We build die bonders and wafer inspection machines, mostly for university and state research fabs. They buy by tender, check every figure we promise, and then keep the machine running for ten years with their own technicians. For these we need our own rotary stage: a low turntable with a vacuum port in its centre, which holds the wafer or die on our chuck. Count on 150 a year. I'd like to build one for under €2,500.

It carries 10 kg of chuck and part, up to 120 mm across, and must take 100 N pressing down at the chuck's outer bolt circle. It turns endlessly, at up to 350 rpm, with 1.2 N m continuous and 4 N m peak. A quarter turn at full load, once a second, may take 0.3 s. I want steps of 2.5 arcsec or finer, an angle error within 40 arcsec over a turn, even after a repair, and a table that runs true to 0.02 mm. Keep it within 60 mm high, 150 mm square and 3 kg without cables. On one side the hose fitting may stick out another 55 mm.

Our frame has four M6 threads on 101 x 111 mm and 4 mm dowels on 120 x 90 mm. The chucks use four M4 on a 38 mm circle and eight on 106 mm, turned 11.25 degrees from the four. Vacuum comes by 6 mm tube, with no passage under 3 mm. Our servo drive sits in the cabinet: 100 V bus, 5 A rms at peak, 5 V for sensors, RS-422 and Hall signals on a DA-15 plug. It's a clean room, but silicon dust falls on the table and people wipe it with alcohol. If anything in the vacuum path wears, a technician must be able to change it with hand tools, without setting up the angle measurement again.

# The design

The loads are modest. 100 N at the 106 mm bolt circle gives 100 × 0.053 = 5.3 N m of tilting moment. A 10 kg disc of 120 mm has an inertia of 0.018 kg m²; I add 0.0025 for 1 kg of my own turning parts, taken at 50 mm radius. A quarter turn in 0.3 s needs 70 rad/s², so 1.4 N m, or 0.8 N m rms at one move a second. What presses is accuracy in 60 mm of height.

**Torque without a gear**

A worm of 60:1 would spin at 21,000 rpm for 350 at the table, and 1 µm of backlash at 40 mm radius is already 5 arcsec. A belt needs a motor beside the table, and the corners of the 150 mm square already hold the frame's screws. So the motor sits round the axis and drives the table directly.

I put the magnets outside the stator. Slots and yoke take 13.4 mm of radius. With the stator outside, inside the same 110 mm ring, the air gap would shrink from about 47 to 42 mm radius, and torque at equal length falls by a fifth. The stator is 93 mm across and 12 mm high, with 24 slots; 28 magnets of 2 mm stand 0.5 mm off it in a mild steel ring, which carries their flux. At 4 N m the force at the gap is 4 / 0.0465 = 86 N, over 3,500 mm² of stator face: 25 kPa, reasonable for a short peak. I estimate 1.1 N m per ampere rms and 3.1 ohm a phase. That is 3 × 1.1² × 3.1 = 11 W of heat at rated torque, about 3.9 A at peak with some allowance for saturation, and 33 V between phases at 350 rpm. All this is to be tested.

The price aim settles the laminations. 24 sheets in 150 stages are 3,600 a year, too few to carry a stamping die, so they are laser-cut and bonded. For the same reason the aluminium body is milled, not cast.

**One bearing, and a seat that stays tight**

A pair of 35 x 55 x 10 mm angular contact bearings would take the moment, but adds 10 mm and makes this 52 mm stage 62 mm high. One preloaded crossed roller bearing, 35 x 60 x 10 mm, takes thrust, radial load and moment. The 5.3 N m becomes a couple of about 110 N across its rollers.

The bearing housing holds the bearing and, on a tube above it, the stator. So motor heat passes right by the bearing. In aluminium, a 40 K rise would open the 60 mm seat by (23 − 12) × 10⁻⁶ × 60 × 40 = 0.026 mm against the steel ring. I make it of C45 steel. The hub inside is stainless 303, which grows slightly more than the bearing, so warm friction needs a test. A clamp ring with eight M3 screws holds each bearing ring against a shoulder.

The platter is aluminium, to keep inertia down. Above the windings it is 6.5 mm thick. As a 60 mm wide strip reaching 23 mm past the hub, it bends 4 µm under the 100 N. The bearing seat, shoulder, flange face and spigot of the hub are ground in one holding; the tool face and rim are ground last, on a mandrel that copies the hub.

**Measuring the angle**

Eccentricity costs less angle on a larger scale. 3 µm is 25 arcsec at 25 mm radius, but 11 at 55 mm. So a glass ring of 103 x 116 mm goes under the rotor ring, in a recess with 0.3 mm of travel. It is pushed true through four notches while the spindle turns on its own bearing, then glued. With 16,384 lines and 40-fold interpolation a step is 1.98 arcsec. The readhead looks up from the base, on a slotted bracket with a chosen shim that sets its 2.5 mm gap. Three Hall latches under the magnets' ends tell the drive where to start.

**Vacuum through a turning axis**

Endless rotation rules out a hose. A contactless sleeve with 0.05 mm of gap round an 8 mm stem leaks through 1.3 mm², nearly a fifth of a 3 mm bore. I use a lip seal in the hub, running on a fixed, hardened stem of 8 mm. Its speed is only 0.15 m/s at 350 rpm. The vacuum reaches the stem from the elbow, through a side block and a drilling in the base. The narrowest point is the 3 mm hexagon in the port extension.

**Dust at the rim**

A rubbing seal at 118 mm, pressed with 0.1 N/mm at a friction of 0.3, would eat 0.65 N m, over half the continuous torque. Instead the platter's stepped rim runs under the top plate's lip with 0.5 mm gaps. Silicone fills the outer screw heads, and four threaded plugs cover the hub screws. All lie below the tool face, so the chuck rests on metal.

**Making it, wiring it, opening it**

Base, housing, top plate and side block are milled 6061, nickel-plated. The base's seats for housing, bearing housing and stem are cut in one set-up, which keeps them on one axis. The bearing housing, hub, stem and clamp rings are turned, with seats and seal track ground. The flat cover, shim and insulators are laser-cut. Bearing, magnets, scale, readhead, seals and connectors are bought.

The air drilling runs in a 20 mm rib under the base. The rib parts two chambers: motor wiring on one side, 5 V signals on the other. A steel clip clamps each cable and earths its screen. No wire moves.

The spindle is built first: bearing housing, hub, bearing, stator, rotor, then scale. Two guide pins are 5 mm deep in the hub before the magnets reach the laminations, and four long screws in the platter's inner M4 threads let the rotor down against their pull. The spindle then goes over the stem and is screwed on from below. Housing, top plate, side block, readhead and wiring follow.

To change the seal, the technician takes the stage off the frame, opens the bottom, unplugs the wiring, undoes the spindle's six screws, removes the top plate and lifts the spindle whole. The seal comes out through the inner clamp's 16 mm bore, and the scale stays centred.

**Check against the brief**

- 10 kg, and 100 N at the bolt circle: to be tested. The platter's 4 µm of bending is small, but the bearing also tilts, and so does the base's floor under it, which is only 2.5 mm thick over the chambers.
- 350 rpm, 1.2 and 4 N m: to be tested. The 33 V and 3.9 A leave room in the drive's 100 V and 5 A.
- Quarter turn in 0.3 s: to be tested with the motor. It needs 1.4 N m, and 0.8 N m rms, against 4 and 1.2.
- Steps: met, 1.98 arcsec against 2.5. At full speed that is 3.8 million counts a second, which the drive must accept.
- Angle error: to be tested when new, after a seal change and after the rotor has been off the hub; I expect 11 arcsec before the scale's own error. When a repair lifts the rotor off the hub, the spigot's play comes on top: 0.01 mm could add 38, which makes 49, and the scale would have to be centred again. To spare the technician that, each hub's spigot is ground to its own platter with at most 0.005 mm of play, which adds 19 and makes 30; it costs a measured fit for every pair, and the same number is etched on both. The guide pins stand 135 degrees apart, because opposite pins would also let the rotor go back half a turn round, and the scale is centred for one way only. Missed at worst after a change of bearing: a new one can shift the hub by the 0.005 mm of play in its seat, which adds another 19 and makes 49, so after that repair the scale must be centred again in any case. That takes a microscope and UV glue. It stays open: the buyer must say whether the fabs can do this, or would swap the whole spindle for one centred here.
- Running true to 0.02 mm: to be tested. The bearing may use 0.004, the hub's play in it 0.005 and the spigot's play 0.005, together 0.014.
- Size: met. 52 mm high against 60, 135 x 147 mm with side block and grommets against 150 square, and the elbow reaches 46 mm beyond the base against 55.
- Mass: I estimate 2.4 to 2.6 kg. To be weighed against 3 kg.
- Frame, chuck, tube and plug: met. The base has 6.4 mm holes on 101 x 111 mm and 4 mm ones on 120 x 90; the platter has four M4 on 38 mm and eight on 106, turned 11.25 degrees. The elbow takes 6 mm tube, and the signals end in a DA-15. The 3 mm passage is met with no margin, so the hexagon must still measure 3 mm after plating.
- Dust and wiping: to be tested. The labyrinth stops falling dust, but not standing liquid. Alcohol that gets through can run down the housing's wall into the window in the base, and so reach the readhead. The rim needs a drain before release.
- Wear in the vacuum path: met for the lip seal and the stem, with hand tools, but slow. The O-ring between hub and platter does not rub; if it ever has to be changed, the rotor comes off, but with the spigot's close fit I expect no more than 30 arcsec before the scale's own error, so the scale isn't centred again. Eight silicone fillings must be cut out and poured again, and the winding's three contacts pushed out of the motor socket, because their ways through the base are only 3.4 mm.
- €2,500: not costed. Laser-cut laminations and milled parts without tooling serve it.
- Ten years: not shown. A quarter turn every second, day and night, comes to 79 million turns, and 2,000 km under the seal's lip. The life of bearing and seal must be worked out for the fabs' real duty.

design.py (build123d, millimetres) builds the pieces and their assembly, and ends with product, the parts list, where each made piece names the folder of its shop programs. Its other words: bodies: what moves as one, the first standing still; joins: how the copies of a body hold; joints: a tree, each at 0 in the pose drawn; cables: drawn only; order: each copy with the way it comes from, and how far; show: about six seconds of the product at work; stands: false if it is held, hung or bolted down; mounted: what a wall, door or bench holds; carries: the load of its use; yearly: how many are made in a year; spec: the ratings, loads, sizes and flows of such a product; drives: what moves each axis; tools: tool points with their payload. Part 1 of 3:

FILE: design.py
"""Direct-drive rotary stage with a vacuum port through its axis.

From the axis outward: vacuum stem, hub, crossed roller bearing, bearing housing, stator, magnets, rotor ring, housing.
All from the hub to the rotor ring, with platter and scale, is one spindle, which is built and centred before it goes onto the base.
The pieces that stand on the axis are built about it, with their heights counted from the mounting face.
"""
import math

from build123d import *


# ---- Outside of the body
HALF = 67.5  # half the width across the straight flats
CORNER_R = 5.5  # the octagon's corners are rounded about its eight screws
CORNER_A, CORNER_B = 28.5, HALF - CORNER_R
FLANGE_H, FLANGE_CORNER = 6, 46.5
BASE_TOP, RIM_Z, HOUSING_TOP, PLATE_TOP, TABLE_Z = 19.5, 37.5, 40, 45, 52
DRUM_D, RIB_R, RIB_BLEND = 134, 5.3, 3.5
PLATE_STEP = 1  # the top plate stands back from the housing's rim
MOUNT_X, MOUNT_Y, MOUNT_D = 50.5, 55.5, 6.4  # ISO 273 fine, for ISO 4762 M6 screws, whose heads clear the wall by 0.45; the rear pair mirrors the front pair
LOCATE_X, LOCATE_Y, LOCATE_D = 60, 45, 4  # H7, for the host's ISO 2338 dowels
LABEL_X, LABEL_Z, LABEL_SIZE = -3, 13, (48, 0.2, 11)
EDGE, LEAD_IN = 0.3, 0.5

# ---- Tool face
PLATTER_D, STEP_D, STEP_Z = 116, 118, 48.5
PLATTER_TURN = 11.25
PORT_D, RECESS_D, RECESS_DEEP = 5, 11, 0.8
INNER_PCD, OUTER_PCD, OUTER_START, FIXTURE_DEEP, FIXTURE_MOUTH = 38, 106, 11.25, 6.5, 4.3  # M4; the inner four go through, as jacking threads for the rotor
RING_PCD, RING_SCREWS = 104, 16
SEAL_D, SEAL_DEEP = 7, 3.6
SEAL_SUNK, PLUG_SUNK = 0.2, 0.3  # below the face, so that a chuck bears on metal only
PLUG_FAR, PLUG_NEAR, PLUG_D, PLUG_SEAT, PLUG_HEAD = 25.5, 17.5, 13.5, 13.75, 1.5
PLUG_THREAD, PLUG_PITCH, PLUG_LONG, PLUG_TAPPED = 10, 1, 2.7, 5.7
PLUG_SEAT_DEEP = PLUG_HEAD + PLUG_SUNK

# ---- Holes for metric screws
PITCH = {2: 0.4, 2.5: 0.45, 3: 0.5, 4: 0.7, 6: 1}
CLEAR = {2: 2.4, 2.5: 2.9, 3: 3.4, 4: 4.5}
SUNK = {2.5: 5.6, 3: 6.72}  # heads of ISO 10642
DOWEL_D, HOUSING_DOWEL_D, DOWEL_LONG, DOWEL_HOLE = 3, 2.5, 8, 4.3
TIGHT, FREE, UNDER_REAMER = -0.02, 0.03, 0.2  # how a dowel's holes differ from its size

# ---- Pilots and labyrinth
GAP, PILOT_PLAY = 0.5, 0.06
PILOT_D, BORE_D, PILOT_DOWN, PILOT_UP = 126, 123, 2, 1.5
SKIRT_Z = 42
SKIRT_D, LIP_D, LIP_Z = BORE_D - 2 * GAP, STEP_D + 2 * GAP, SKIRT_Z + GAP
HOUSING_DOWEL_R, HOUSING_DOWEL_ANGLE = 65.5, 28.5
HOUSING_SCREW_Z, HOUSING_TAP_DOWN, HOUSING_TAP_UP = 3.3, 10, 8

# ---- Bearing, hub and clamp rings
BEARING_ID, BEARING_OD, BEARING_W, BEARING_Z = 35, 60, 10, 20.5  # crossed roller bearing 3510
SHAFT_D, SEAT_D = BEARING_ID - 0.005, BEARING_OD + 0.01  # its seats are ground to the middle of h5 and H6
BEARING_TOP = BEARING_Z + BEARING_W
INNER_SHOULDER, OUTER_SHOULDER, CLAMP_GAP = 41, 51.5, 0.3
HUB_FOOT, HUB_FLANGE_Z, HUB_TOP, HUB_D = 22.2, 35.5, 42.5, 60
HUB_SCREW_Z, HUB_TAPPED, HUB_SPIGOT_LONG, HUB_PLAY = 44.8, 6.8, 7, 0.005  # the most play: each spigot is ground to its own platter; the number etched on both is left out
GUIDE_D, GUIDE_LONG, GUIDE_IN, GUIDE_PCD, GUIDE_PLAY = 4, 26, 6.5, 22, 0.1  # the pins are 5 deep in the hub when the magnets reach the stack
CLAMP_SCREWS, CLAMP_T, CLAMP_LAND = 8, 5, 0.5
INNER_CLAMP_Z, INNER_CLAMP_BORE, INNER_CLAMP_PCD, INNER_TAPPED = BEARING_Z - CLAMP_T, 16, 27, 6.2
OUTER_CLAMP_Z, OUTER_CLAMP_D, OUTER_CLAMP_PCD, OUTER_TAPPED = BEARING_Z - CLAMP_LAND - CLAMP_T, 75.4, 67, 5.5
CLAMP_SEAT_Z = OUTER_CLAMP_Z + CLAMP_T + CLAMP_GAP
DECK_Z, SEAT_Z, FOOT_D, FOOT_TOP, FOOT_PCD = 16, 14.5, 92, 23, 84
WALL_D, WALL_TOP, SHOULDER_D = 77, 26.8, 71.2  # of the bearing housing, round the bearing and under the stator

# ---- Motor: 24 slots, 28 poles, outer rotor
SLOTS, POLES, SHEETS, SHEET_T, STACK_Z = 24, 28, 24, 0.5, 30
STACK_H = SHEETS * SHEET_T
STACK_TOP = STACK_Z + STACK_H
STATOR_SEAT, BOND_PLAY, YOKE_D, STATOR_D = 66, 0.2, 72, 93
TOOTH_W, TIP_W, TIP_R = 5, 10, 44.9
KEY_AT, KEY_D, KEYWAY_D = 34, 3.6, 4
LINER_T, LINER_LIP, INSULATOR_T, RESIN_T = 0.25, 0.4, 0.5, 0.5  # paper in the slots and past the tips, laminate on the ends, resin over the end turns
WOUND_Z, WOUND_H = STACK_Z - INSULATOR_T, STACK_H + 2 * INSULATOR_T  # the stack with its end insulators
COIL_FROM, COIL_TO, COIL_ROOT_W, COIL_TIP_W, END_TURN = 36.3, 44.6, 9.1, 11.3, 2
COIL_Z, COIL_H = WOUND_Z - END_TURN, WOUND_H + 2 * END_TURN
POTTING_Z, POTTING_TOP, POTTING_D = COIL_Z - RESIN_T, COIL_Z + COIL_H + RESIN_T, STATOR_D - 0.4
LINK_D, LINK_R, LINK_PITCH = 0.9, 32.8, 1  # the sleeved wires between the coils: one track for the star and one for each phase
AIR_GAP, MAGNET_T, MAGNET_H, MAGNET_ARC, MAGNET_BOND = 0.5, 2, 15, 10, 0.05
MAGNET_R, MAGNET_Z = STATOR_D / 2 + AIR_GAP, HUB_TOP - MAGNET_H
COMB_T, COMB_BORE, FINGER_W, COMB_PLAY = 1.5, 94.6, 2.2, 0.1
MOTOR_ROOM_IN, MOTOR_ROOM_OUT, MOTOR_ROOM_Z = 63, 94, POTTING_TOP + GAP  # in the platter's underside; the magnets end on the face round it
RING_D, RING_BORE, RING_TAPPED = 110, 2 * (MAGNET_R + MAGNET_T + MAGNET_BOND), 5
RING_FOOT, RING_FLANGE_D, RING_FLANGE_TOP, RING_LIP = 20, 119, 22, 1.6
LEAD_R, LEAD_ANGLES, LEAD_HOLE, LEAD_D = 41.5, (75, 105, 135), 3, 1.3
NTC_ANGLE, NTC_D, NTC_LONG, NTC_SLEEVE_D, NTC_WALL, NTC_BOSS_D = 285, 1.6, 3, 3, 0.6, 5

# ---- Encoder and Hall sensors
SCALE_ID, SCALE_OD, SCALE_T = 103, 116, 1.1
SCALE_TRAVEL, PUSHERS, PUSHER_W, PUSHER_DEEP = 0.3, 4, 6, 1.4  # the glass is pushed to the bearing's axis through notches in the lip
HEAD_Y, HEAD_Z, HEAD_SIZE, HEAD_SCREW_X = -54.5, 8, (20.5, 12.7, 8.4), 6.5  # reads from 2.5 below the glass
SHIM_T, SHIM_BAR = 0.5, 2  # chosen between 0.3 and 1 to set that gap
BRACKET_Y, BRACKET_W, BRACKET_LONG, BRACKET_Z, WING_Z, WING_TOP = -53, 9, 40, 5.5, 8.5, 11.5
CRADLE_IN, CRADLE_OUT, BRACKET_SCREW_X, BRACKET_PLAY = 21.5, 25.5, 16.5, 1
WINDOW_W, WINDOW_FROM, WINDOW_R = 25, 47, 2.5
HALL_ANGLE, HALL_IN, HALL_OUT, HALL_ARC, HALL_SCREW_R, HALL_SCREW_ANGLE = 240, 39, 50.5, 46, 43, 17
HALL_SOCKET_R, HALL_WINDOW, NOTCH_FROM, NOTCH_TO, NOTCH_W = 43, (5.6, 9.5), 39.5, 48, 17
HALL_SENSOR_R, HALL_SHIFT = MAGNET_R, 15  # the latches lie under the magnets' faces, and so many electrical degrees off the board's middle, on the phases' axes
HALL_Z = FOOT_TOP + INSULATOR_T
BOARD_T, BOARD_HOLE = 1.6, 2.7
CLINCH_HOLE, CLINCH_D, CLINCH_H = 4.2, 5.56, 1.5  # broaching nut M2.5 for circuit boards

# ---- Chambers under the base
COVER_D, COVER_T, COVER_RECESS, COVER_TAPPED = 127.6, 2.5, 2.7, 5
COVER_X, COVER_Y, COVER_END = 35, 45, (57, 5)
CHAMBER_R, CHAMBER_X, RIB_HALF, CHAMBER_FILLET, CEILING_Z, BOSS_R = 62, 29, 10, 3.2, 12, 4.5
STUD_D, STUD_Z = 6, 10.5
WAY_D = 6  # through the deck, for the Hall screws' heads and the thermistor's plug
BOARD_AT, BOARD_SIZE, BOARD_HOLES = (3, -22.5), (44, 24), [(-10, -2.5), (16.5, -2.5)]
BOARD_SOCKETS = {"Feedback": (13, -21, -2, 180), "Hall": (5, -9, 11, 90), "Readhead": (5, 9, 11, 90), "Thermistor": (2, 18, 11, 90)}  # ways, mouth, way it faces
SOCKET_DEEP, SOCKET_HIGH, PLUG_OUT = 4.25, 2.9, 2.5  # JST SH
MOTOR_SOCKET_AT, MOTOR_SOCKET_SIZE, MOTOR_STUD = (-7, 16), (10, 11, 5.5), (-7, 26)
CLIP_X, CLIP_SCREW_Y, CLIP_T, CLIP_W, EARTH_AT, LUG_T = -51, 22.5, 0.8, 9, (-22, 45), 0.6
CLIP_SQUEEZE, BRAID_T = 0.8, 0.15  # how much thinner a cable is under its clip; its screen lies folded back there

# ---- Vacuum path
AIR_Y, AIR_Z = -4, 7
EXTENSION_D, EXTENSION_LONG, NECK_D, NECK_LONG = 12, 12, 7, 2  # the neck is its thread's relief
ELBOW_HEX, ELBOW_NUT, ELBOW_REACH, ELBOW_D, ELBOW_ARM_D, ELBOW_UP, ELBOW_LEAN = 10, 4, 17.5, 12.5, 10.5, 18, 16
STUB_D, STUB_PITCH, STUB_THREAD, STUB_LONG, STUB_TAPPED, STUB_HEX = 8, 0.75, 6, 8.5, 7.2, 3  # its plain nose seats in the block
BLOCK_AIR_D, ELBOW_STUB, ELBOW_TAPPED = 4, 4, 5.6
AIR_D, AIR_END, WELL_D, WELL_Z, WELL_SEAT_Z = 5.5, -3.5, 11.6, 4.5, 8.5
SPIGOT_D, O_RING_ID, O_RING_CORD, GROOVE_W, GROOVE_DEEP, GROOVE_LAND = 12, 9.5, 1.5, 2, 1.15, 0.8
STEM_D, STEM_BORE, STEM_Z, STEM_TOP, STEM_SPIGOT_LONG = 8, 4, 13, 28.5, 4
STEM_FLANGE_D, STEM_FLANGE_T, STEM_PCD, STEM_TAPPED = 28, 2, 21, 4.8
LIP_SEAL_D, LIP_SEAL_W, STEM_ROOM_D, STEM_ROOM_Z = 14, 4, 9, 29.5

# ---- Side block and cables
BLOCK_LONG, BLOCK_DEEP, BLOCK_TOP = 65, 10.5, 17.5
CAP_T, CAP_LEG_Z, CAP_PLAY, CAP_SCREW_X, CAP_SCREW_Y = 0.8, 8.3, 0.1, -71.2, 28.5
CAP_LIP_Z, CAP_TAB_Y, CAP_TAPPED, LAND_D = 14.7, 27.5, 6.5, 10
BLOCK_SCREW_Y, BLOCK_SCREW_Z, BLOCK_SCREW_SUNK, BLOCK_TAPPED = 23.5, 11.5, 4, 6.5
CABLE_Y, CABLE_Z, MOTOR_CABLE_D, FEEDBACK_CABLE_D = 15, 8, 6, 5
GROMMET_FLANGE, GROMMET_LIP = 13, 1.6
GROMMET_D, GROMMET_LONG, CABLE_HOLE, GROMMET_TAIL, BARB_LONG, BARB_HIGH = 9, 6, 7, 22, 2.5, 0.4
BLOCK_FACE, CAP_WIDE = -HALF - BLOCK_DEEP, BLOCK_DEEP - CAP_PLAY
HOOD_AT, HOOD_TURN, HOOD_T, HOOD_LONG, HOOD_W = (-187, -46), 42, 15.5, 38, 29
EAR_X, SADDLE_T = 7.9, 0.4
HOOD_SCREW_X, HOOD_SCREW_Y, JACK_Y, JACK_WAIST = 24, 9.2, 16.66, 2  # the jack screws stand as on every DA-15


def polar(r, angle):
    return r * math.cos(math.radians(angle)), r * math.sin(math.radians(angle))


def circle_of(pcd, count, start=0):
    return [polar(pcd / 2, start + 360 * k / count) for k in range(count)]


def four(x, y):
    return [(x, y), (-x, y), (-x, -y), (x, -y)]


CORNERS = sorted(four(CORNER_A, CORNER_B) + four(CORNER_B, CORNER_A), key=lambda p: math.atan2(p[1], p[0]))
FLANGE_POINTS = sorted(four(FLANGE_CORNER, HALF) + four(HALF, FLANGE_CORNER), key=lambda p: math.atan2(p[1], p[0]))
MOUNT_HOLES, LOCATE_HOLES = four(MOUNT_X, MOUNT_Y), four(LOCATE_X, LOCATE_Y)
JACKING_HOLES, FIXTURE_HOLES = circle_of(INNER_PCD, 4), circle_of(OUTER_PCD, 8, OUTER_START)
RING_HOLES = circle_of(RING_PCD, RING_SCREWS)
FAR_PLUGS, NEAR_PLUGS = circle_of(2 * PLUG_FAR, 2, 45), circle_of(2 * PLUG_NEAR, 2, 135)
PLUG_HOLES = FAR_PLUGS + NEAR_PLUGS
INNER_CLAMP_HOLES, OUTER_CLAMP_HOLES = [circle_of(pcd, CLAMP_SCREWS, 180 / CLAMP_SCREWS) for pcd in (INNER_CLAMP_PCD, OUTER_CLAMP_PCD)]
GUIDE_HOLES = [polar(GUIDE_PCD / 2, a) for a in (45, 270)]  # not opposite, so that the rotor goes onto the hub one way only
FOOT_HOLES, STEM_HOLES = circle_of(FOOT_PCD, 6, 30), circle_of(STEM_PCD, 2, 135)
LEAD_HOLES, NTC_HOLE = [polar(LEAD_R, a) for a in LEAD_ANGLES], polar(LEAD_R, NTC_ANGLE)
HALL_HOLES = [polar(HALL_SCREW_R, HALL_ANGLE + s * HALL_SCREW_ANGLE) for s in (-1, 1)]
HALL_BOARD_HOLES = [polar(HALL_SCREW_R, s * HALL_SCREW_ANGLE) for s in (-1, 1)]
FOOT_DOWEL, HOUSING_DOWEL = (FOOT_PCD / 2, 0), polar(HOUSING_DOWEL_R, HOUSING_DOWEL_ANGLE)
COVER_HOLES = four(COVER_X, COVER_Y) + [COVER_END, (-COVER_END[0], COVER_END[1])]
BOARD_STUDS = [(BOARD_AT[0] + x, BOARD_AT[1] - y) for x, y in BOARD_HOLES]
STUDS = BOARD_STUDS + [MOTOR_STUD]
BRACKET_HOLES = [(s * BRACKET_SCREW_X, BRACKET_Y) for s in (-1, 1)]
HEAD_HOLES = [(s * HEAD_SCREW_X, HEAD_Y) for s in (-1, 1)]
CRADLE_HOLES = [(x, y - BRACKET_Y) for x, y in HEAD_HOLES]
CLIP_HOLES = [(CLIP_X, s * CLIP_SCREW_Y) for s in (1, -1)]
DECK_HOLES = BRACKET_HOLES + CLIP_HOLES + [EARTH_AT]
CAP_HOLES = [(CAP_SCREW_X, s * CAP_SCREW_Y) for s in (-1, 1)]
BLOCK_HOLES = [(s * BLOCK_SCREW_Y, BLOCK_SCREW_Z) for s in (-1, 1)]  # y and z
JACK_HOLES = [(s * JACK_Y, 0) for s in (1, -1)]  # y and z
CABLE_HOLES = [(s * CABLE_Y, CABLE_Z) for s in (1, -1)]  # y and z
CAP_NOTCHES = [(y, z, GROMMET_D + 0.4) for y, z in CABLE_HOLES] + [(AIR_Y, AIR_Z, LAND_D + 0.6)]  # y, z and diameter

# ---- Profiles of the turned pieces: radius, height, and the chamfer at that corner
STEM_SPIGOT_R, HUB_SPIGOT_R, GROOVE_R = (SPIGOT_D - PILOT_PLAY) / 2, (SPIGOT_D - HUB_PLAY) / 2, SPIGOT_D / 2 - GROOVE_DEEP
HUB_END, STEM_FOOT = HUB_TOP + HUB_SPIGOT_LONG, STEM_Z - STEM_SPIGOT_LONG
HUB_GROOVE_Z, STEM_GROOVE_Z = HUB_END - GROOVE_LAND - GROOVE_W, STEM_Z - GROOVE_LAND - GROOVE_W
PLATTER_SOCKET_Z = HUB_END + EDGE
LIP_R, FOOT_R = SCALE_OD / 2 + SCALE_TRAVEL, (FOOT_D - 0.02) / 2

PLATTER_TOP = [(RECESS_D / 2, TABLE_Z), (PLATTER_D / 2, TABLE_Z, LEAD_IN), (PLATTER_D / 2, STEP_Z), (STEP_D / 2, STEP_Z, EDGE), (STEP_D / 2, SKIRT_Z),
               (SKIRT_D / 2, SKIRT_Z, EDGE), (SKIRT_D / 2, HOUSING_TOP)]
PLATTER_UNDER = [(RING_D / 2, HOUSING_TOP, LEAD_IN), (RING_D / 2, HUB_TOP), (SPIGOT_D / 2, HUB_TOP, LEAD_IN), (SPIGOT_D / 2, PLATTER_SOCKET_Z), (PORT_D / 2, PLATTER_SOCKET_Z)]
PLATTER_PORT = [(PORT_D / 2, TABLE_Z - RECESS_DEEP), (RECESS_D / 2, TABLE_Z - RECESS_DEEP)]

RING_OUTSIDE = [((RING_D - PILOT_PLAY) / 2, HUB_TOP, LEAD_IN), ((RING_D - PILOT_PLAY) / 2, RING_FLANGE_TOP), (RING_FLANGE_D / 2, RING_FLANGE_TOP, EDGE),
                (RING_FLANGE_D / 2, RING_FOOT - RING_LIP)]
RING_INSIDE = [(LIP_R, RING_FOOT - RING_LIP, EDGE), (LIP_R, RING_FOOT), (SCALE_ID / 2, RING_FOOT, EDGE), (SCALE_ID / 2, MAGNET_Z + COMB_T),
               (RING_BORE / 2, MAGNET_Z + COMB_T, LEAD_IN), (RING_BORE / 2, HUB_TOP)]

HUB_UNDER = [(SHAFT_D / 2, HUB_FOOT, LEAD_IN), (SHAFT_D / 2, BEARING_TOP), (INNER_SHOULDER / 2, BEARING_TOP, EDGE), (INNER_SHOULDER / 2, HUB_FLANGE_Z),
             (HUB_D / 2, HUB_FLANGE_Z, EDGE)]
HUB_UPPER = [(HUB_D / 2, HUB_TOP, EDGE), (HUB_SPIGOT_R, HUB_TOP), (HUB_SPIGOT_R, HUB_END, EDGE), (PORT_D / 2, HUB_END)]
HUB_INSIDE = [(PORT_D / 2, STEM_ROOM_Z), (STEM_ROOM_D / 2, STEM_ROOM_Z), (STEM_ROOM_D / 2, HUB_FOOT + LIP_SEAL_W), (LIP_SEAL_D / 2, HUB_FOOT + LIP_SEAL_W),
              (LIP_SEAL_D / 2, HUB_FOOT, LEAD_IN)]

CARRIER_OUTSIDE = [(STATOR_SEAT / 2, STACK_TOP, LEAD_IN), (STATOR_SEAT / 2, WOUND_Z), (SHOULDER_D / 2, WOUND_Z, EDGE), (SHOULDER_D / 2, WALL_TOP), (WALL_D / 2, WALL_TOP, EDGE),
                   (WALL_D / 2, FOOT_TOP), (FOOT_R, FOOT_TOP, EDGE), (FOOT_R, SEAT_Z, EDGE)]
CARRIER_SEAT = [(OUTER_CLAMP_D / 2 + 0.1, SEAT_Z, LEAD_IN), (OUTER_CLAMP_D / 2 + 0.1, CLAMP_SEAT_Z), (SEAT_D / 2, CLAMP_SEAT_Z, LEAD_IN), (SEAT_D / 2, BEARING_TOP),
                (OUTER_SHOULDER / 2, BEARING_TOP, EDGE)]
CARRIER_MOUTH = [(OUTER_SHOULDER / 2, HUB_FLANGE_Z - GAP), (HUB_D / 2 + GAP, HUB_FLANGE_Z - GAP), (HUB_D / 2 + GAP, STACK_TOP, EDGE)]

INNER_CLAMP = [(INNER_CLAMP_BORE / 2, HUB_FOOT - CLAMP_GAP), (BEARING_ID / 2 - 0.1, HUB_FOOT - CLAMP_GAP, EDGE), (BEARING_ID / 2 - 0.1, BEARING_Z),
               (INNER_SHOULDER / 2, BEARING_Z, EDGE), (INNER_SHOULDER / 2, INNER_CLAMP_Z), (INNER_CLAMP_BORE / 2, INNER_CLAMP_Z, LEAD_IN)]
OUTER_CLAMP = [(OUTER_SHOULDER / 2, BEARING_Z), (BEARING_OD / 2 - 0.1, BEARING_Z), (BEARING_OD / 2 - 0.1, OUTER_CLAMP_Z + CLAMP_T),
               (OUTER_CLAMP_D / 2, OUTER_CLAMP_Z + CLAMP_T, EDGE), (OUTER_CLAMP_D / 2, OUTER_CLAMP_Z), (OUTER_SHOULDER / 2, OUTER_CLAMP_Z, LEAD_IN)]

STEM_UPPER = [(STEM_BORE / 2, STEM_TOP), (STEM_D / 2 - 0.6, STEM_TOP), (STEM_D / 2, STEM_TOP - 1.5), (STEM_D / 2, STEM_Z + STEM_FLANGE_T, 1),
              (STEM_FLANGE_D / 2, STEM_Z + STEM_FLANGE_T, EDGE)]
STEM_UNDER = [(STEM_FLANGE_D / 2, STEM_Z, EDGE), (STEM_SPIGOT_R, STEM_Z), (STEM_SPIGOT_R, STEM_FOOT, EDGE), (STEM_BORE / 2, STEM_FOOT)]

EXTENSION = [(0, -STUB_LONG), (NECK_D / 2, -STUB_LONG, EDGE), (NECK_D / 2, -STUB_THREAD - LEAD_IN), (STUB_D / 2, -STUB_THREAD), (STUB_D / 2, NECK_LONG),
             (EXTENSION_D / 2, NECK_LONG, EDGE), (EXTENSION_D / 2, EXTENSION_LONG, EDGE), (0, EXTENSION_LONG)]


# ---------------------------------------------------------------- Features that many pieces share

DOWNWARD, UPWARD = (Align.CENTER, Align.CENTER, Align.MAX), (Align.CENTER, Align.CENTER, Align.MIN)


def chamfered(points):
    """The corners of a profile, with those that carry a third number broken by so much."""
    out = []
    for k, p in enumerate(points):
        if len(p) == 2:
            out.append(p)
            continue
        for q in (points[k - 1], points[(k + 1) % len(points)]):
            part = p[2] / math.dist(p[:2], q[:2])
            out.append((p[0] + (q[0] - p[0]) * part, p[1] + (q[1] - p[1]) * part))
    return out


def profile(points):
    with BuildSketch(Plane.XZ) as sketch:
        Polygon(*chamfered(points), align=None)
    return sketch.sketch


def on_top(z, points):
    """Places on a face that looks up."""
    return [Pos(x, y, z) for x, y in points]


def beneath(z, points):
    """Places on a face that looks down."""
    return [Pos(x, y, z) * Rot(180, 0, 0) for x, y in points]


def on_side(x, points, way=-1):
    """Places (y, z) on a face that looks along way * x."""
    return [Pos(x, y, z) * Rot(0, 90 * way, 0) for y, z in points]


def drill(places, d, deep, mouth=0):
    """Holes into a face, with a 90 degree mouth of that diameter."""
    with Locations(*places):
        Cylinder(d / 2, deep, align=DOWNWARD, mode=Mode.SUBTRACT)
        if mouth:
            Cone(d / 2, mouth / 2, (mouth - d) / 2, align=DOWNWARD, mode=Mode.SUBTRACT)


def core_depth(d, deep):
    """How deep the core hole of a blind thread is drilled."""
    return deep + 1.6 * PITCH[d]


def tap(places, d, deep, mouth=0):
    """Blind threads with their core holes."""
    drill(places, d, deep, mouth)
    drill(places, d - PITCH[d], core_depth(d, deep))


def ream(places, d, fit, deep=DOWEL_HOLE):
    """Blind dowel holes with the drilled room under the reamer."""
    drill(places, d + fit, deep)
    drill(places, d - UNDER_REAMER, deep + 0.6)


def ring_groove(z):
    """The groove for an O-ring on a spigot."""
    return profile([(GROOVE_R, z), (SPIGOT_D, z), (SPIGOT_D, z + GROOVE_W), (GROOVE_R, z + GROOVE_W)])


def octagon(radius=CORNER_R):
    with BuildSketch() as sketch:
        Polygon(*CORNERS, align=None)
        offset(amount=radius)
    return sketch.sketch


def flange():
    with BuildSketch() as sketch:
        Polygon(*FLANGE_POINTS, align=None)
    return sketch.sketch


def ribbed_drum():
    with BuildSketch() as sketch:
        Circle(DRUM_D / 2)
        with Locations(*CORNERS):
            Circle(RIB_R)
        roots = [v for v in sketch.vertices() if abs(math.hypot(v.X, v.Y) - DRUM_D / 2) < 0.01 and abs(v.Y) > 1]
        fillet(roots, RIB_BLEND)
    return sketch.sketch


def chamber(side):
    """The room for the motor's wiring (side 1) or the signals' (side -1)."""
    with BuildSketch() as sketch:
        Circle(CHAMBER_R)
        with Locations((CHAMBER_X - HALF, side * (RIB_HALF + HALF / 2))):
            Rectangle(2 * HALF, HALF, mode=Mode.INTERSECT)
        with Locations((-COVER_X, side * COVER_Y)):
            SlotCenterPoint((-COVER_X / 4, side * COVER_Y / 4), (0, 0), 2 * BOSS_R, mode=Mode.SUBTRACT)
        fillet([v for v in sketch.vertices() if math.hypot(v.X, v.Y) > CHAMBER_R - 0.01 or v.X > CHAMBER_X - 0.01], CHAMBER_FILLET)
    return sketch.sketch


def readhead_window():
    with BuildSketch() as sketch:
        with Locations((0, -WINDOW_FROM)):
            Rectangle(WINDOW_W, WINDOW_W, align=(Align.CENTER, Align.MAX))
        Circle(CHAMBER_R, mode=Mode.INTERSECT)
        fillet(sketch.vertices(), WINDOW_R)
    return sketch.sketch


def hall_notch(to=NOTCH_TO):
    with BuildSketch() as sketch:
        with Locations(polar((NOTCH_FROM + to) / 2, HALL_ANGLE)):
            RectangleRounded(to - NOTCH_FROM, NOTCH_W, WINDOW_R, rotation=HALL_ANGLE)
    return sketch.sketch


def annulus(inside, outside):
    with BuildSketch() as sketch:
        Circle(outside / 2)
        Circle(inside / 2, mode=Mode.SUBTRACT)
    return sketch.sketch


def stator_outline():
    with BuildSketch() as sketch:
        Circle(YOKE_D / 2)
        with PolarLocations(YOKE_D / 2 - 1, SLOTS):
            Rectangle(STATOR_D / 4, TOOTH_W, align=(Align.MIN, Align.CENTER))
        with PolarLocations(TIP_R, SLOTS):
            Rectangle(TOOTH_W, TIP_W, align=(Align.MIN, Align.CENTER))
        Circle(STATOR_D / 2, mode=Mode.INTERSECT)
        Circle((STATOR_SEAT + BOND_PLAY) / 2, mode=Mode.SUBTRACT)
    return sketch.sketch


def hall_outline():
    with BuildSketch() as sketch:
        add(annulus(2 * HALL_IN, 2 * HALL_OUT))
        Polygon((0, 0), polar(2 * HALL_OUT, -HALL_ARC / 2), polar(2 * HALL_OUT, HALL_ARC / 2), align=None, mode=Mode.INTERSECT)
    return sketch.sketch


def at_height(z, sketch):
    return Pos(0, 0, z) * sketch


# ---------------------------------------------------------------- The fixed link

def make_base():
    with BuildPart() as base:
        extrude(octagon(), BASE_TOP)
        chamfer(base.edges().group_by(Axis.Z)[-1], EDGE)
        extrude(flange(), FLANGE_H, dir=(0, 0, 1))
        drill(on_top(FLANGE_H, MOUNT_HOLES), MOUNT_D, FLANGE_H, MOUNT_D + 2 * EDGE)
        drill(on_top(FLANGE_H, LOCATE_HOLES), LOCATE_D, FLANGE_H, LOCATE_D + 2 * EDGE)

        # Pilots for the housing, the bearing housing and the stem
        centre = [(0, 0)]
        drill(on_top(BASE_TOP, centre), PILOT_D, BASE_TOP - DECK_Z, PILOT_D + 2 * LEAD_IN)
        drill(on_top(DECK_Z, centre), FOOT_D, DECK_Z - SEAT_Z, FOOT_D + 2 * EDGE)
        drill(on_top(SEAT_Z, centre), STEM_FLANGE_D + 2 * GAP, SEAT_Z - STEM_Z)
        drill(on_top(STEM_Z, centre), SPIGOT_D, STEM_Z - WELL_SEAT_Z, SPIGOT_D + 2 * LEAD_IN)
        drill(on_top(STEM_Z, centre), WELL_D, STEM_Z - WELL_Z)
        ream(on_top(BASE_TOP, [HOUSING_DOWEL]), HOUSING_DOWEL_D, TIGHT)
        ream(on_top(SEAT_Z, [FOOT_DOWEL]), DOWEL_D, TIGHT)
        tap(on_top(STEM_Z, STEM_HOLES), 2.5, STEM_TAPPED)

        # The cover's recess, the two chambers and their ways up to the motor
        drill(beneath(0, centre), COVER_D + 0.4, COVER_RECESS)
        for side in (1, -1):
            extrude(chamber(side), CEILING_Z, dir=(0, 0, 1), mode=Mode.SUBTRACT)
        with Locations(*on_top(STUD_Z, STUDS)):
            Cylinder(STUD_D / 2, CEILING_Z - STUD_Z, align=UPWARD)
        for window in (readhead_window(), hall_notch()):
            extrude(at_height(CEILING_Z, window), DECK_Z - CEILING_Z, dir=(0, 0, 1), mode=Mode.SUBTRACT)
        drill(beneath(CEILING_Z, FOOT_HOLES + LEAD_HOLES), CLEAR[3], DECK_Z - CEILING_Z)
        drill(beneath(CEILING_Z, HALL_HOLES + [NTC_HOLE]), WAY_D, DECK_Z - CEILING_Z)
        drill(beneath(0, [p for p in FOOT_HOLES if p[0] > CHAMBER_X]), 6, CEILING_Z)
        drill(beneath(CEILING_Z, DECK_HOLES), 3, DECK_Z - CEILING_Z)
        drill(beneath(STUD_Z, STUDS), 2.5, SEAT_Z - STUD_Z)
        tap(beneath(COVER_RECESS, COVER_HOLES), 2.5, COVER_TAPPED)
        drill(beneath(0, CORNERS), CLEAR[3], BASE_TOP)
        drill(beneath(0, CORNERS), 6, HOUSING_SCREW_Z)

        # The service face behind the side block
        drill(on_side(-HALF, [(AIR_Y, AIR_Z)]), AIR_D, HALF + AIR_END)
        with Locations(*on_side(AIR_END, [(AIR_Y, AIR_Z)], 1)):
            Cone(AIR_D / 2, 0, AIR_D / 2 / math.tan(math.radians(70)), align=UPWARD, mode=Mode.SUBTRACT)  # the drill's point
        drill(on_side(-HALF, CABLE_HOLES), CABLE_HOLE, 10)
        tap(on_side(-HALF, BLOCK_HOLES), 3, BLOCK_TAPPED)
    return base.part


def make_housing():
    with BuildPart() as housing:
        extrude(at_height(RIM_Z, octagon()), HOUSING_TOP - RIM_Z, dir=(0, 0, 1))
        chamfer(housing.edges().group_by(Axis.Z)[-1], EDGE)
        extrude(at_height(BASE_TOP, ribbed_drum()), RIM_Z - BASE_TOP, dir=(0, 0, 1))
        # A pilot at each end
        low, high, r = BASE_TOP - PILOT_DOWN, HOUSING_TOP + PILOT_UP, PILOT_D / 2 - PILOT_PLAY
        revolve(profile([(0, low), (r, low, LEAD_IN), (r, high, LEAD_IN), (0, high)]), Axis.Z)
        drill(on_top(high, [(0, 0)]), BORE_D, high - low)
        drill(on_top(HOUSING_TOP, CORNERS), 3 - PITCH[3], HOUSING_TOP - BASE_TOP)
        drill(on_top(HOUSING_TOP, CORNERS), 3, HOUSING_TAP_UP)
        drill(beneath(BASE_TOP, CORNERS), 3, HOUSING_TAP_DOWN)
        ream(beneath(BASE_TOP, [HOUSING_DOWEL]), HOUSING_DOWEL_D, FREE)
    return housing.part


def make_top_plate():
    with BuildPart() as plate:
        extrude(at_height(HOUSING_TOP, octagon(CORNER_R - PLATE_STEP)), PLATE_TOP - HOUSING_TOP, dir=(0, 0, 1))
        chamfer(plate.edges().group_by(Axis.Z)[-1], EDGE)
        drill(on_top(PLATE_TOP, [(0, 0)]), LIP_D, PLATE_TOP - HOUSING_TOP, LIP_D + 2 * EDGE)
        drill(beneath(HOUSING_TOP, [(0, 0)]), PILOT_D, LIP_Z - HOUSING_TOP, PILOT_D + 2 * EDGE)
        drill(on_top(PLATE_TOP, CORNERS), SEAL_D, SEAL_DEEP)
        drill(on_top(PLATE_TOP, CORNERS), CLEAR[3], PLATE_TOP - HOUSING_TOP)
    return plate.part


def make_bearing_housing():
    """Holds the bearing inside and the stator outside. It is steel, and so grows with the bearing as the motor warms it"""
    with BuildPart() as carrier:
        revolve(profile(CARRIER_OUTSIDE + CARRIER_SEAT + CARRIER_MOUTH), Axis.Z)
        tap(beneath(CLAMP_SEAT_Z, OUTER_CLAMP_HOLES), 3, OUTER_TAPPED)
        foot = FOOT_TOP - SEAT_Z
        drill(on_top(FOOT_TOP, FOOT_HOLES), 3, foot)
        drill(on_top(FOOT_TOP, HALL_HOLES), CLEAR[2.5], foot)
        drill(on_top(FOOT_TOP, LEAD_HOLES), LEAD_HOLE, foot)
        drill(on_top(FOOT_TOP, [NTC_HOLE]), CLEAR[3], foot, CLEAR[3] + 2 * LEAD_IN)
        drill(on_top(FOOT_TOP, [FOOT_DOWEL]), DOWEL_D + FREE, foot)
        extrude(at_height(SEAT_Z, hall_notch(HALL_OUT)), foot, dir=(0, 0, 1), mode=Mode.SUBTRACT)
        drill(on_top(STACK_TOP, [(KEY_AT, 0)]), KEYWAY_D, STACK_H)
    return carrier.part


def make_outer_clamp():
    """Presses the bearing's outer ring against the lip"""
    with BuildPart() as clamp:
        revolve(profile(OUTER_CLAMP), Axis.Z)
        drill(beneath(OUTER_CLAMP_Z, OUTER_CLAMP_HOLES), CLEAR[3], CLAMP_T, SUNK[3])
    return clamp.part


def make_vacuum_stem():
    """Brings the vacuum up into the hub; the lip seal runs on its hardened and ground nose"""
    with BuildPart() as stem:
        revolve(profile(STEM_UPPER + STEM_UNDER), Axis.Z)
        revolve(ring_groove(STEM_GROOVE_Z), Axis.Z, mode=Mode.SUBTRACT)
        drill(on_top(STEM_Z + STEM_FLANGE_T, STEM_HOLES), CLEAR[2.5], STEM_FLANGE_T, SUNK[2.5])
    return stem.part


def make_lamination():
    """One sheet of the stator, with a nose for the keyway"""
    with BuildPart() as sheet:
        with BuildSketch():
            add(stator_outline())
            with Locations((KEY_AT, 0)):
                Circle(KEY_D / 2)
        extrude(amount=SHEET_T)
    return sheet.part


def make_end_insulator():
    """Covers yoke, teeth and tips at one end of the stack"""
    with BuildPart() as insulator:
        extrude(stator_outline(), INSULATOR_T)
    return insulator.part


def make_readhead_bracket():
    """A cradle with two slotted wings"""
    with BuildPart() as bracket:
        with Locations((0, 0, WING_Z)):
            Box(BRACKET_LONG, BRACKET_W, WING_TOP - WING_Z, align=UPWARD)
        with Locations((0, 0, BRACKET_Z)):
            Box(CRADLE_OUT, BRACKET_W, WING_Z - BRACKET_Z, align=UPWARD)
        with Locations((0, 0, HEAD_Z)):
            Box(CRADLE_IN, BRACKET_W, WING_TOP - HEAD_Z, align=UPWARD, mode=Mode.SUBTRACT)
        drill(on_top(HEAD_Z, CRADLE_HOLES), CLEAR[2], HEAD_Z - BRACKET_Z)
        extrude(at_height(WING_Z, bracket_slots()), WING_TOP - WING_Z, mode=Mode.SUBTRACT)
    return bracket.part


def bracket_slots():
    with BuildSketch() as sketch:
        with GridLocations(2 * BRACKET_SCREW_X, 0, 2, 1):
            SlotCenterToCenter(BRACKET_PLAY, CLEAR[3], rotation=90)
    return sketch.sketch


def make_readhead_shim():
    """Lies on both wings of the bracket; a bar behind the readhead joins its two pads"""
    with BuildPart() as shim:
        with BuildSketch() as outline:
            with Locations((0, -BRACKET_W / 2)):
                Rectangle(BRACKET_LONG, BRACKET_W + 1 + SHIM_BAR, align=(Align.CENTER, Align.MIN))
                Rectangle(WINDOW_W, BRACKET_W + 1, align=(Align.CENTER, Align.MIN), mode=Mode.SUBTRACT)
            fillet(outline.vertices(), 1)
            add(bracket_slots(), mode=Mode.SUBTRACT)
        extrude(amount=SHIM_T)
    return shim.part


def make_bottom_cover():
    """Closes both chambers"""
    with BuildPart() as cover:
        Cylinder(COVER_D / 2, COVER_T, align=UPWARD)
        drill(beneath(0, COVER_HOLES), CLEAR[2.5], COVER_T, SUNK[2.5])
    return cover.part


def make_hall_board():
    """Three Hall latches under the magnets' ends. Screwed from below, it slides out under the stator"""
    with BuildPart() as board:
        extrude(hall_outline(), BOARD_T)
        drill(on_top(BOARD_T, HALL_BOARD_HOLES), CLINCH_HOLE, BOARD_T)
    return board.part


def make_hall_insulator():
    """Keeps the Hall board's copper off the earthed foot; the socket hangs through its window"""
    with BuildPart() as insulator:
        with BuildSketch():
            add(hall_outline())
            with Locations((HALL_SOCKET_R, 0)):
                RectangleRounded(*HALL_WINDOW, 1, mode=Mode.SUBTRACT)
        extrude(amount=INSULATOR_T)
        drill(on_top(INSULATOR_T, HALL_BOARD_HOLES), CLEAR[2.5], INSULATOR_T)
    return insulator.part


def make_interface_board():
    """RS-422 driver for the encoder and pull-ups for the Hall latches"""
    with BuildPart() as board:
        Box(*BOARD_SIZE, BOARD_T, align=UPWARD)
        drill(on_top(BOARD_T, BOARD_HOLES), BOARD_HOLE, BOARD_T)
    return board.part


# ---------------------------------------------------------------- The side block

def outer_rebate():
    """Where the cap's outer leg lies in the block, in y and z; a land stays round the port."""
    with BuildSketch() as sketch:
        with Locations((0, CAP_LEG_Z - 2 * CAP_PLAY)):
            Rectangle(2 * BLOCK_LONG, BLOCK_TOP, align=(Align.CENTER, Align.MIN))
        with Locations((AIR_Y, AIR_Z)):
            Circle(LAND_D / 2, mode=Mode.SUBTRACT)
    return sketch.sketch


def inner_leg(play=0):
    """The cap's inner leg in y and z: full height at its ends, short over the O-ring."""
    with BuildSketch() as sketch:
        with Locations((0, CAP_LEG_Z - play)):
            Rectangle(2 * BLOCK_LONG, BLOCK_TOP, align=(Align.CENTER, Align.MIN))
        with Locations((0, CAP_LIP_Z - play)):
            RectangleRounded(2 * (CAP_TAB_Y - play), BLOCK_TOP, 1, align=(Align.CENTER, Align.MAX), mode=Mode.SUBTRACT)
    return sketch.sketch


def make_side_block():
    top, rebate = BLOCK_TOP - CAP_T, CAP_T + CAP_PLAY
    with BuildPart() as block:
        with Locations((-HALF - BLOCK_DEEP / 2, 0, 0)):
            Box(BLOCK_DEEP, BLOCK_LONG, top, align=UPWARD)
        extrude(Plane.YZ.offset(BLOCK_FACE) * outer_rebate(), rebate, dir=(1, 0, 0), mode=Mode.SUBTRACT)
        extrude(Plane.YZ.offset(-HALF) * inner_leg(3 * CAP_PLAY), rebate + CAP_PLAY, dir=(-1, 0, 0), mode=Mode.SUBTRACT)
        chamfer(block.edges().filter_by(Axis.Y).group_by(Axis.Z)[-1], LEAD_IN)
        tap(on_top(top, CAP_HOLES), 3, CAP_TAPPED)
        drill(on_side(BLOCK_FACE, CABLE_HOLES), GROMMET_D, GROMMET_LONG)
        drill(on_side(BLOCK_FACE, CABLE_HOLES), CABLE_HOLE, BLOCK_DEEP)
        port = on_side(BLOCK_FACE, [(AIR_Y, AIR_Z)])
        drill(port, STUB_D, STUB_TAPPED)
        drill(port, STUB_D - STUB_PITCH, STUB_LONG)
        drill(port, BLOCK_AIR_D, BLOCK_DEEP)
        # Two screws behind the cap's leg, and the O-ring's groove
        drill(on_side(BLOCK_FACE, BLOCK_HOLES), 6, BLOCK_SCREW_SUNK)
        drill(on_side(BLOCK_FACE, BLOCK_HOLES), CLEAR[3], BLOCK_DEEP)
        with BuildSketch(Plane.YZ.offset(-HALF)):
            with Locations((AIR_Y, AIR_Z)):
                Circle((O_RING_ID + O_RING_CORD + GROOVE_W) / 2)
                Circle((O_RING_ID + O_RING_CORD - GROOVE_W) / 2, mode=Mode.SUBTRACT)
        extrude(amount=-GROOVE_DEEP, mode=Mode.SUBTRACT)
    return block.part


def make_block_cap():
    with BuildPart() as cap:
        with BuildSketch(Plane.XZ) as channel:
            with Locations((BLOCK_FACE + CAP_WIDE / 2, CAP_LEG_Z)):
                Rectangle(CAP_WIDE, BLOCK_TOP - CAP_LEG_Z, align=(Align.CENTER, Align.MIN))
                fillet(channel.vertices().group_by(Axis.Y)[-1], 2 * CAP_T)
                Rectangle(CAP_WIDE - 2 * CAP_T, BLOCK_TOP - CAP_LEG_Z - CAP_T, align=(Align.CENTER, Align.MIN), mode=Mode.SUBTRACT)
            fillet([v for v in channel.vertices() if abs(v.Y - BLOCK_TOP + CAP_T) < 0.01], CAP_T)
        extrude(amount=BLOCK_LONG / 2, both=True)
        for y, z, d in CAP_NOTCHES:
            drill(on_side(BLOCK_FACE, [(y, z)]), d, CAP_T)
        with BuildSketch(Plane.YZ.offset(-HALF)):  # clear of the O-ring
            with Locations((0, CAP_LIP_Z)):
                RectangleRounded(2 * CAP_TAB_Y, BLOCK_TOP, 1, align=(Align.CENTER, Align.MAX))
        extrude(amount=-2 * CAP_T, mode=Mode.SUBTRACT)
        drill(on_top(BLOCK_TOP, CAP_HOLES), CLEAR[3], CAP_T)
    return cap.part


def make_port_extension():
    """Screwed home with thread sealant, by a key in its hexagon bore. The mouth is M6, for the elbow."""
    with BuildPart() as extension:
        revolve(profile(EXTENSION), Axis.Z)
        revolve(profile([(NECK_D / 2, 0), (STUB_D, 0), (STUB_D, NECK_LONG), (NECK_D / 2, NECK_LONG)]), Axis.Z, mode=Mode.SUBTRACT)
        tap(on_top(EXTENSION_LONG, [(0, 0)]), 6, ELBOW_TAPPED)
        with BuildSketch(Plane.XY.offset(-STUB_LONG)):
            RegularPolygon(STUB_HEX / 2, 6, major_radius=False)
        extrude(amount=STUB_LONG + EXTENSION_LONG, mode=Mode.SUBTRACT)
    return extension.part


# ---------------------------------------------------------------- The turning link

def make_platter():
    with BuildPart() as platter:
        revolve(profile(PLATTER_TOP + PLATTER_UNDER + PLATTER_PORT), Axis.Z)
        tap(on_top(TABLE_Z, FIXTURE_HOLES), 4, FIXTURE_DEEP, FIXTURE_MOUTH)
        drill(on_top(TABLE_Z, JACKING_HOLES), 4, TABLE_Z - HUB_TOP, FIXTURE_MOUTH)
        drill(on_top(TABLE_Z, RING_HOLES), SEAL_D, SEAL_DEEP)
        drill(on_top(TABLE_Z, RING_HOLES), CLEAR[3], TABLE_Z - HUB_TOP)
        # Under each plug lies one of the hub's screws
        plugs = on_top(TABLE_Z, PLUG_HOLES)
        drill(plugs, PLUG_SEAT, PLUG_SEAT_DEEP)
        drill(plugs, PLUG_THREAD, PLUG_TAPPED)
        drill(plugs, PLUG_THREAD - PLUG_PITCH, TABLE_Z - HUB_SCREW_Z)
        drill(plugs, CLEAR[4], TABLE_Z - HUB_TOP)
        # The guide pins' holes, and room for the stator's end turns
        ream(beneath(HUB_TOP, GUIDE_HOLES), GUIDE_D, TIGHT, GUIDE_IN + EDGE)
        extrude(at_height(HUB_TOP, annulus(MOTOR_ROOM_IN, MOTOR_ROOM_OUT)), MOTOR_ROOM_Z - HUB_TOP, mode=Mode.SUBTRACT)
    return platter.part


def make_rotor_ring():
    """The magnets' back iron. The scale lies under its foot, inside a lip that stands 0.5 beyond the glass"""
    with BuildPart() as ring:
        revolve(profile(RING_OUTSIDE + RING_INSIDE), Axis.Z)
        tap(on_top(HUB_TOP, RING_HOLES), 3, RING_TAPPED)
        with Locations((0, 0, RING_FOOT - RING_LIP)), PolarLocations(LIP_R, PUSHERS):
            Box(PUSHER_W, PUSHER_W, PUSHER_DEEP, align=UPWARD, mode=Mode.SUBTRACT)
    return ring.part


def make_magnet_comb():
    """Lies on the ring's step; its fingers set the magnets' pitch at the ends that the Hall latches read"""
    outside = SCALE_ID - COMB_PLAY
    with BuildPart() as comb:
        with BuildSketch():
            with PolarLocations(RING_BORE / 2, POLES, 180 / POLES):
                Rectangle(3 * MAGNET_T, FINGER_W)
            add(annulus(COMB_BORE, outside), mode=Mode.INTERSECT)
            add(annulus(RING_BORE + COMB_PLAY, outside))
        extrude(amount=COMB_T)
    return comb.part

def make_hub():
    """Carries the platter on the bearing's inner ring"""
    with BuildPart() as hub:
        revolve(profile(HUB_UNDER + HUB_UPPER + HUB_INSIDE), Axis.Z)
        revolve(ring_groove(HUB_GROOVE_Z), Axis.Z, mode=Mode.SUBTRACT)
        drill(on_top(HUB_TOP, FAR_PLUGS), 4, HUB_TOP - HUB_FLANGE_Z)
        tap(on_top(HUB_TOP, NEAR_PLUGS), 4, HUB_TAPPED)
        drill(on_top(HUB_TOP, GUIDE_HOLES), GUIDE_D + GUIDE_PLAY, HUB_TOP - HUB_FOOT, GUIDE_D + GUIDE_PLAY + 2 * LEAD_IN)
        tap(beneath(HUB_FOOT, INNER_CLAMP_HOLES), 3, INNER_TAPPED)
    return hub.part


def make_inner_clamp():
    """Presses the bearing's inner ring against the hub's shoulder; the lip seal comes out through its bore"""
    with BuildPart() as clamp:
        revolve(profile(INNER_CLAMP), Axis.Z)
        drill(beneath(INNER_CLAMP_Z, INNER_CLAMP_HOLES), CLEAR[3], HUB_FOOT - INNER_CLAMP_Z, SUNK[3])
    return clamp.part


# ---------------------------------------------------------------- Bought parts

def shank(d, long):
    return [(0, -long), (d / 2, -long, 0.12 * d), (d / 2, 0)]


def make_cap_screw(d, long):
    """ISO 4762"""
    head, key = {2: (3.8, 1.5), 2.5: (4.5, 2), 3: (5.5, 2.5)}[d]
    with BuildPart() as screw:
        revolve(profile(shank(d, long) + [(head / 2, 0), (head / 2, d, 0.1 * d), (0, d)]), Axis.Z)
        with BuildSketch(Plane.XY.offset(d)):
            RegularPolygon(key / 2, 6, major_radius=False)
        extrude(amount=-0.55 * d, mode=Mode.SUBTRACT)
    return screw.part


def make_button_screw(d, long):
    """ISO 7380"""
    head, high, key = {2.5: (4.7, 1.4, 1.5), 4: (7.6, 2.2, 2.5)}[d]
    with BuildPart() as screw:
        revolve(profile(shank(d, long) + [(head / 2, 0), (head / 2, 0.2 * high), (0.38 * head, 0.7 * high), (0.22 * head, high), (0, high)]), Axis.Z)
        with BuildSketch(Plane.XY.offset(high)):
            RegularPolygon(key / 2, 6, major_radius=False)
        extrude(amount=-0.65 * high, mode=Mode.SUBTRACT)
    return screw.part


def make_sunk_screw(d, long):
    """ISO 10642"""
    with BuildPart() as screw:
        revolve(profile([(0, -long), (d / 2, -long, 0.1 * d), (d / 2, (d - SUNK[d]) / 2), (SUNK[d] / 2, 0), (0, 0)]), Axis.Z)
        with BuildSketch():
            RegularPolygon({2.5: 1.5, 3: 2}[d] / 2, 6, major_radius=False)
        extrude(amount=-0.44 * d, mode=Mode.SUBTRACT)
    return screw.part


def make_ring(bore, outside, high):
    """Washers, sleeves, screens and the glass scale."""
    with BuildPart() as ring:
        Cylinder(outside / 2, high, align=UPWARD)
        Cylinder(bore / 2, high, align=UPWARD, mode=Mode.SUBTRACT)
    return ring.part


def make_clinch_nut():
    """Its knurled shank bites into the board."""
    with BuildPart() as nut:
        Cylinder(CLINCH_D / 2, CLINCH_H, align=UPWARD)
        Cylinder(CLINCH_HOLE / 2 + 0.04, CLINCH_H, align=DOWNWARD)
        Cylinder(2.5 / 2, 2 * CLINCH_H, mode=Mode.SUBTRACT)
    return nut.part


def make_dowel(d, long=DOWEL_LONG):
    with BuildPart() as dowel:
        Cylinder(d / 2, long, align=UPWARD)
        chamfer(dowel.edges().filter_by(GeomType.CIRCLE), max(EDGE, d / 10))
    return dowel.part


def make_o_ring():
    with BuildPart() as ring:
        Torus((O_RING_ID + O_RING_CORD) / 2, O_RING_CORD / 2)
    return ring.part


def raceway(shift):
    r, z = (BEARING_ID + BEARING_OD) / 4 - 1 + shift, BEARING_W / 2
    return [(r, 0), (r, z - 2.5), (r + 2.5, z), (r, z + 2.5), (r, BEARING_W)]


def make_bearing_inner():
    with BuildPart() as ring:
        revolve(profile([(BEARING_ID / 2, BEARING_W, EDGE), (BEARING_ID / 2, 0, EDGE)] + raceway(0)), Axis.Z)
    return ring.part


def make_bearing_outer():
    with BuildPart() as ring:
        revolve(profile([(BEARING_OD / 2, BEARING_W, EDGE), (BEARING_OD / 2, 0, EDGE)] + raceway(0.05)), Axis.Z)
    return ring.part


def make_lip_seal():
    """Its open side faces the room's air, which presses the lip shut; the vacuum holds it on its seat."""
    inner, outer = STEM_D / 2, LIP_SEAL_D / 2 + 0.1
    with BuildPart() as seal:
        revolve(profile([(inner - 0.15, 0.3), (inner + 0.5, 0.3), (inner + 0.9, LIP_SEAL_W - 1), (outer - 1, LIP_SEAL_W - 1), (outer - 1, 0), (outer, 0),
                         (outer, LIP_SEAL_W, EDGE), (inner + 0.3, LIP_SEAL_W), (inner - 0.15, 1)]), Axis.Z)
    return seal.part


def make_magnet():
    outside = MAGNET_R + MAGNET_T
    with BuildPart() as magnet:
        revolve(Rot(0, 0, -MAGNET_ARC / 2) * profile([(MAGNET_R, 0, EDGE), (outside, 0), (outside, MAGNET_H, EDGE), (MAGNET_R, MAGNET_H)]), Axis.Z, MAGNET_ARC)
    return magnet.part


def coil_body():
    """A coil's outside: it widens with the slots."""
    with BuildPart() as body:
        for x, wide in ((COIL_FROM, COIL_ROOT_W), (COIL_TO, COIL_TIP_W)):
            with BuildSketch(Plane.YZ.offset(x)):
                RectangleRounded(wide, COIL_H, END_TURN)
        loft()
    return body.part


def make_coil():
    """65 turns of 0.4 mm wire, flyer-wound through the slots' mouths; they take 65% of the room beside the tooth."""
    with BuildPart() as coil:
        add(coil_body())
        Box(STATOR_D, TOOTH_W + 2 * LINER_T, WOUND_H, mode=Mode.SUBTRACT)
    return coil.part


def make_slot_liner():
    """Creased paper that lines one slot: its bottom, both flanks and the backs of both tips. The slot lies along x."""
    flank, lip = TOOTH_W / 2, TIP_W / 2 + LINER_LIP
    with BuildPart() as liner:
        with BuildSketch() as half:
            add(annulus(YOKE_D, YOKE_D + 2 * LINER_T))
            Polygon((0, flank), (TIP_R, flank), polar(TIP_R, 180 / SLOTS), polar(YOKE_D / 4, 180 / SLOTS), align=None, mode=Mode.INTERSECT)
            Polygon((YOKE_D / 2, flank), (TIP_R, flank), (TIP_R, lip), (TIP_R - LINER_T, lip), (TIP_R - LINER_T, flank + LINER_T), (YOKE_D / 2, flank + LINER_T), align=None)
        extrude(Rot(0, 0, -180 / SLOTS) * half.sketch, WOUND_H / 2, both=True)
        mirror(about=Plane.XZ)
    return liner.part


def make_phase_separator():
    """Paper between two coils of different phases, as high as their end turns."""
    with BuildPart() as separator:
        with Locations((YOKE_D / 2 + LINER_T, 0, 0)):
            Box(TIP_R - YOKE_D / 2, LINER_T, COIL_H, align=(Align.MIN, Align.CENTER, Align.CENTER))
    return separator.part


def make_potting():
    """Resin round the end turns, the links and the thermistor's sleeve; it also closes the slots' mouths."""
    wound_top, lower_bore, upper_bore = WOUND_Z + WOUND_H, SHOULDER_D + BOND_PLAY, MOTOR_ROOM_IN + 2 * GAP
    with BuildPart() as potting:
        extrude(at_height(POTTING_Z, annulus(lower_bore, POTTING_D)), WOUND_Z - POTTING_Z)
        extrude(at_height(wound_top, annulus(upper_bore, POTTING_D)), POTTING_TOP - wound_top)
        with BuildSketch(Plane.XY.offset(WOUND_Z)):
            with PolarLocations(POTTING_D / 2 - GAP, SLOTS, 180 / SLOTS):
                Rectangle(0.8, 1.7)
        extrude(amount=WOUND_H)
        with Locations((*NTC_HOLE, POTTING_Z)):
            Cylinder(NTC_BOSS_D / 2, POTTING_Z - FOOT_TOP - GAP, align=DOWNWARD)
        with Locations(*TEETH):
            add(coil_body(), mode=Mode.SUBTRACT)
        with Locations(*PHASE_SLOTS):
            add(make_phase_separator(), mode=Mode.SUBTRACT)
        drill(on_top(COIL_Z, [NTC_HOLE]), NTC_SLEEVE_D, COIL_Z - FOOT_TOP)
        drill(on_top(COIL_Z, LEAD_HOLES), LEAD_D, RESIN_T)
    return potting.part


def make_thermistor():
    with BuildPart() as bead:
        Cylinder(NTC_D / 2, NTC_LONG, align=DOWNWARD)
        fillet(bead.edges().filter_by(GeomType.CIRCLE), EDGE)
    return bead.part


def make_thermistor_sleeve():
    """Reinforced insulation between the winding and the 5 V side: closed at the coil, and open only in the signal chamber, 15 further on."""
    outside, inside, long = NTC_SLEEVE_D / 2, NTC_SLEEVE_D / 2 - NTC_WALL, COIL_Z - CEILING_Z
    with BuildPart() as sleeve:
        revolve(profile([(0, 0), (outside, 0, EDGE), (outside, -long, EDGE), (inside, -long), (inside, -NTC_WALL), (0, -NTC_WALL)]), Axis.Z)
    return sleeve.part


def make_label():
    with BuildPart() as label:
        Box(*LABEL_SIZE)
    return label.part


def make_readhead():
    with BuildPart() as head:
        with BuildSketch():
            RectangleRounded(*HEAD_SIZE[:2], 1.5)
        extrude(amount=HEAD_SIZE[2])
        with Locations((0, 0, HEAD_SIZE[2])):
            Box(8, 6, 0.6, mode=Mode.SUBTRACT)  # optical window
        drill(beneath(0, [(x, 0) for x, _ in HEAD_HOLES]), 2, 5)
    return head.part


def make_screw_seal():
    """Silicone that fills a counterbore over and round the screw's head."""
    with BuildPart() as seal:
        Cylinder(SEAL_D / 2, SEAL_DEEP - SEAL_SUNK, align=UPWARD)
        Cylinder(5.5 / 2, 3, align=UPWARD, mode=Mode.SUBTRACT)
    return seal.part


def make_slotted_plug():
    with BuildPart() as plug:
        revolve(profile([(0, -PLUG_LONG), (PLUG_THREAD / 2, -PLUG_LONG, EDGE), (PLUG_THREAD / 2, 0), (PLUG_D / 2, 0), (PLUG_D / 2, PLUG_HEAD), (0, PLUG_HEAD)]), Axis.Z)
        with Locations((0, 0, PLUG_HEAD)):
            Box(7.5, 1.1, 1.5, align=DOWNWARD, mode=Mode.SUBTRACT)
    return plug.part


def make_elbow_nut():
    with BuildPart() as nut:
        with BuildSketch(Plane.XY.offset(1)):
            RegularPolygon(ELBOW_HEX / 2, 6, major_radius=False)
        extrude(amount=ELBOW_NUT - 1)
        Cylinder(ELBOW_HEX / 2 - 0.2, 1, align=UPWARD)
        Cylinder(3, ELBOW_STUB, align=DOWNWARD)
        Cylinder(3.5, ELBOW_NUT + 6, align=UPWARD)  # the swivel
        Cylinder(1.6, 2 * ELBOW_REACH, mode=Mode.SUBTRACT)
    return nut.part
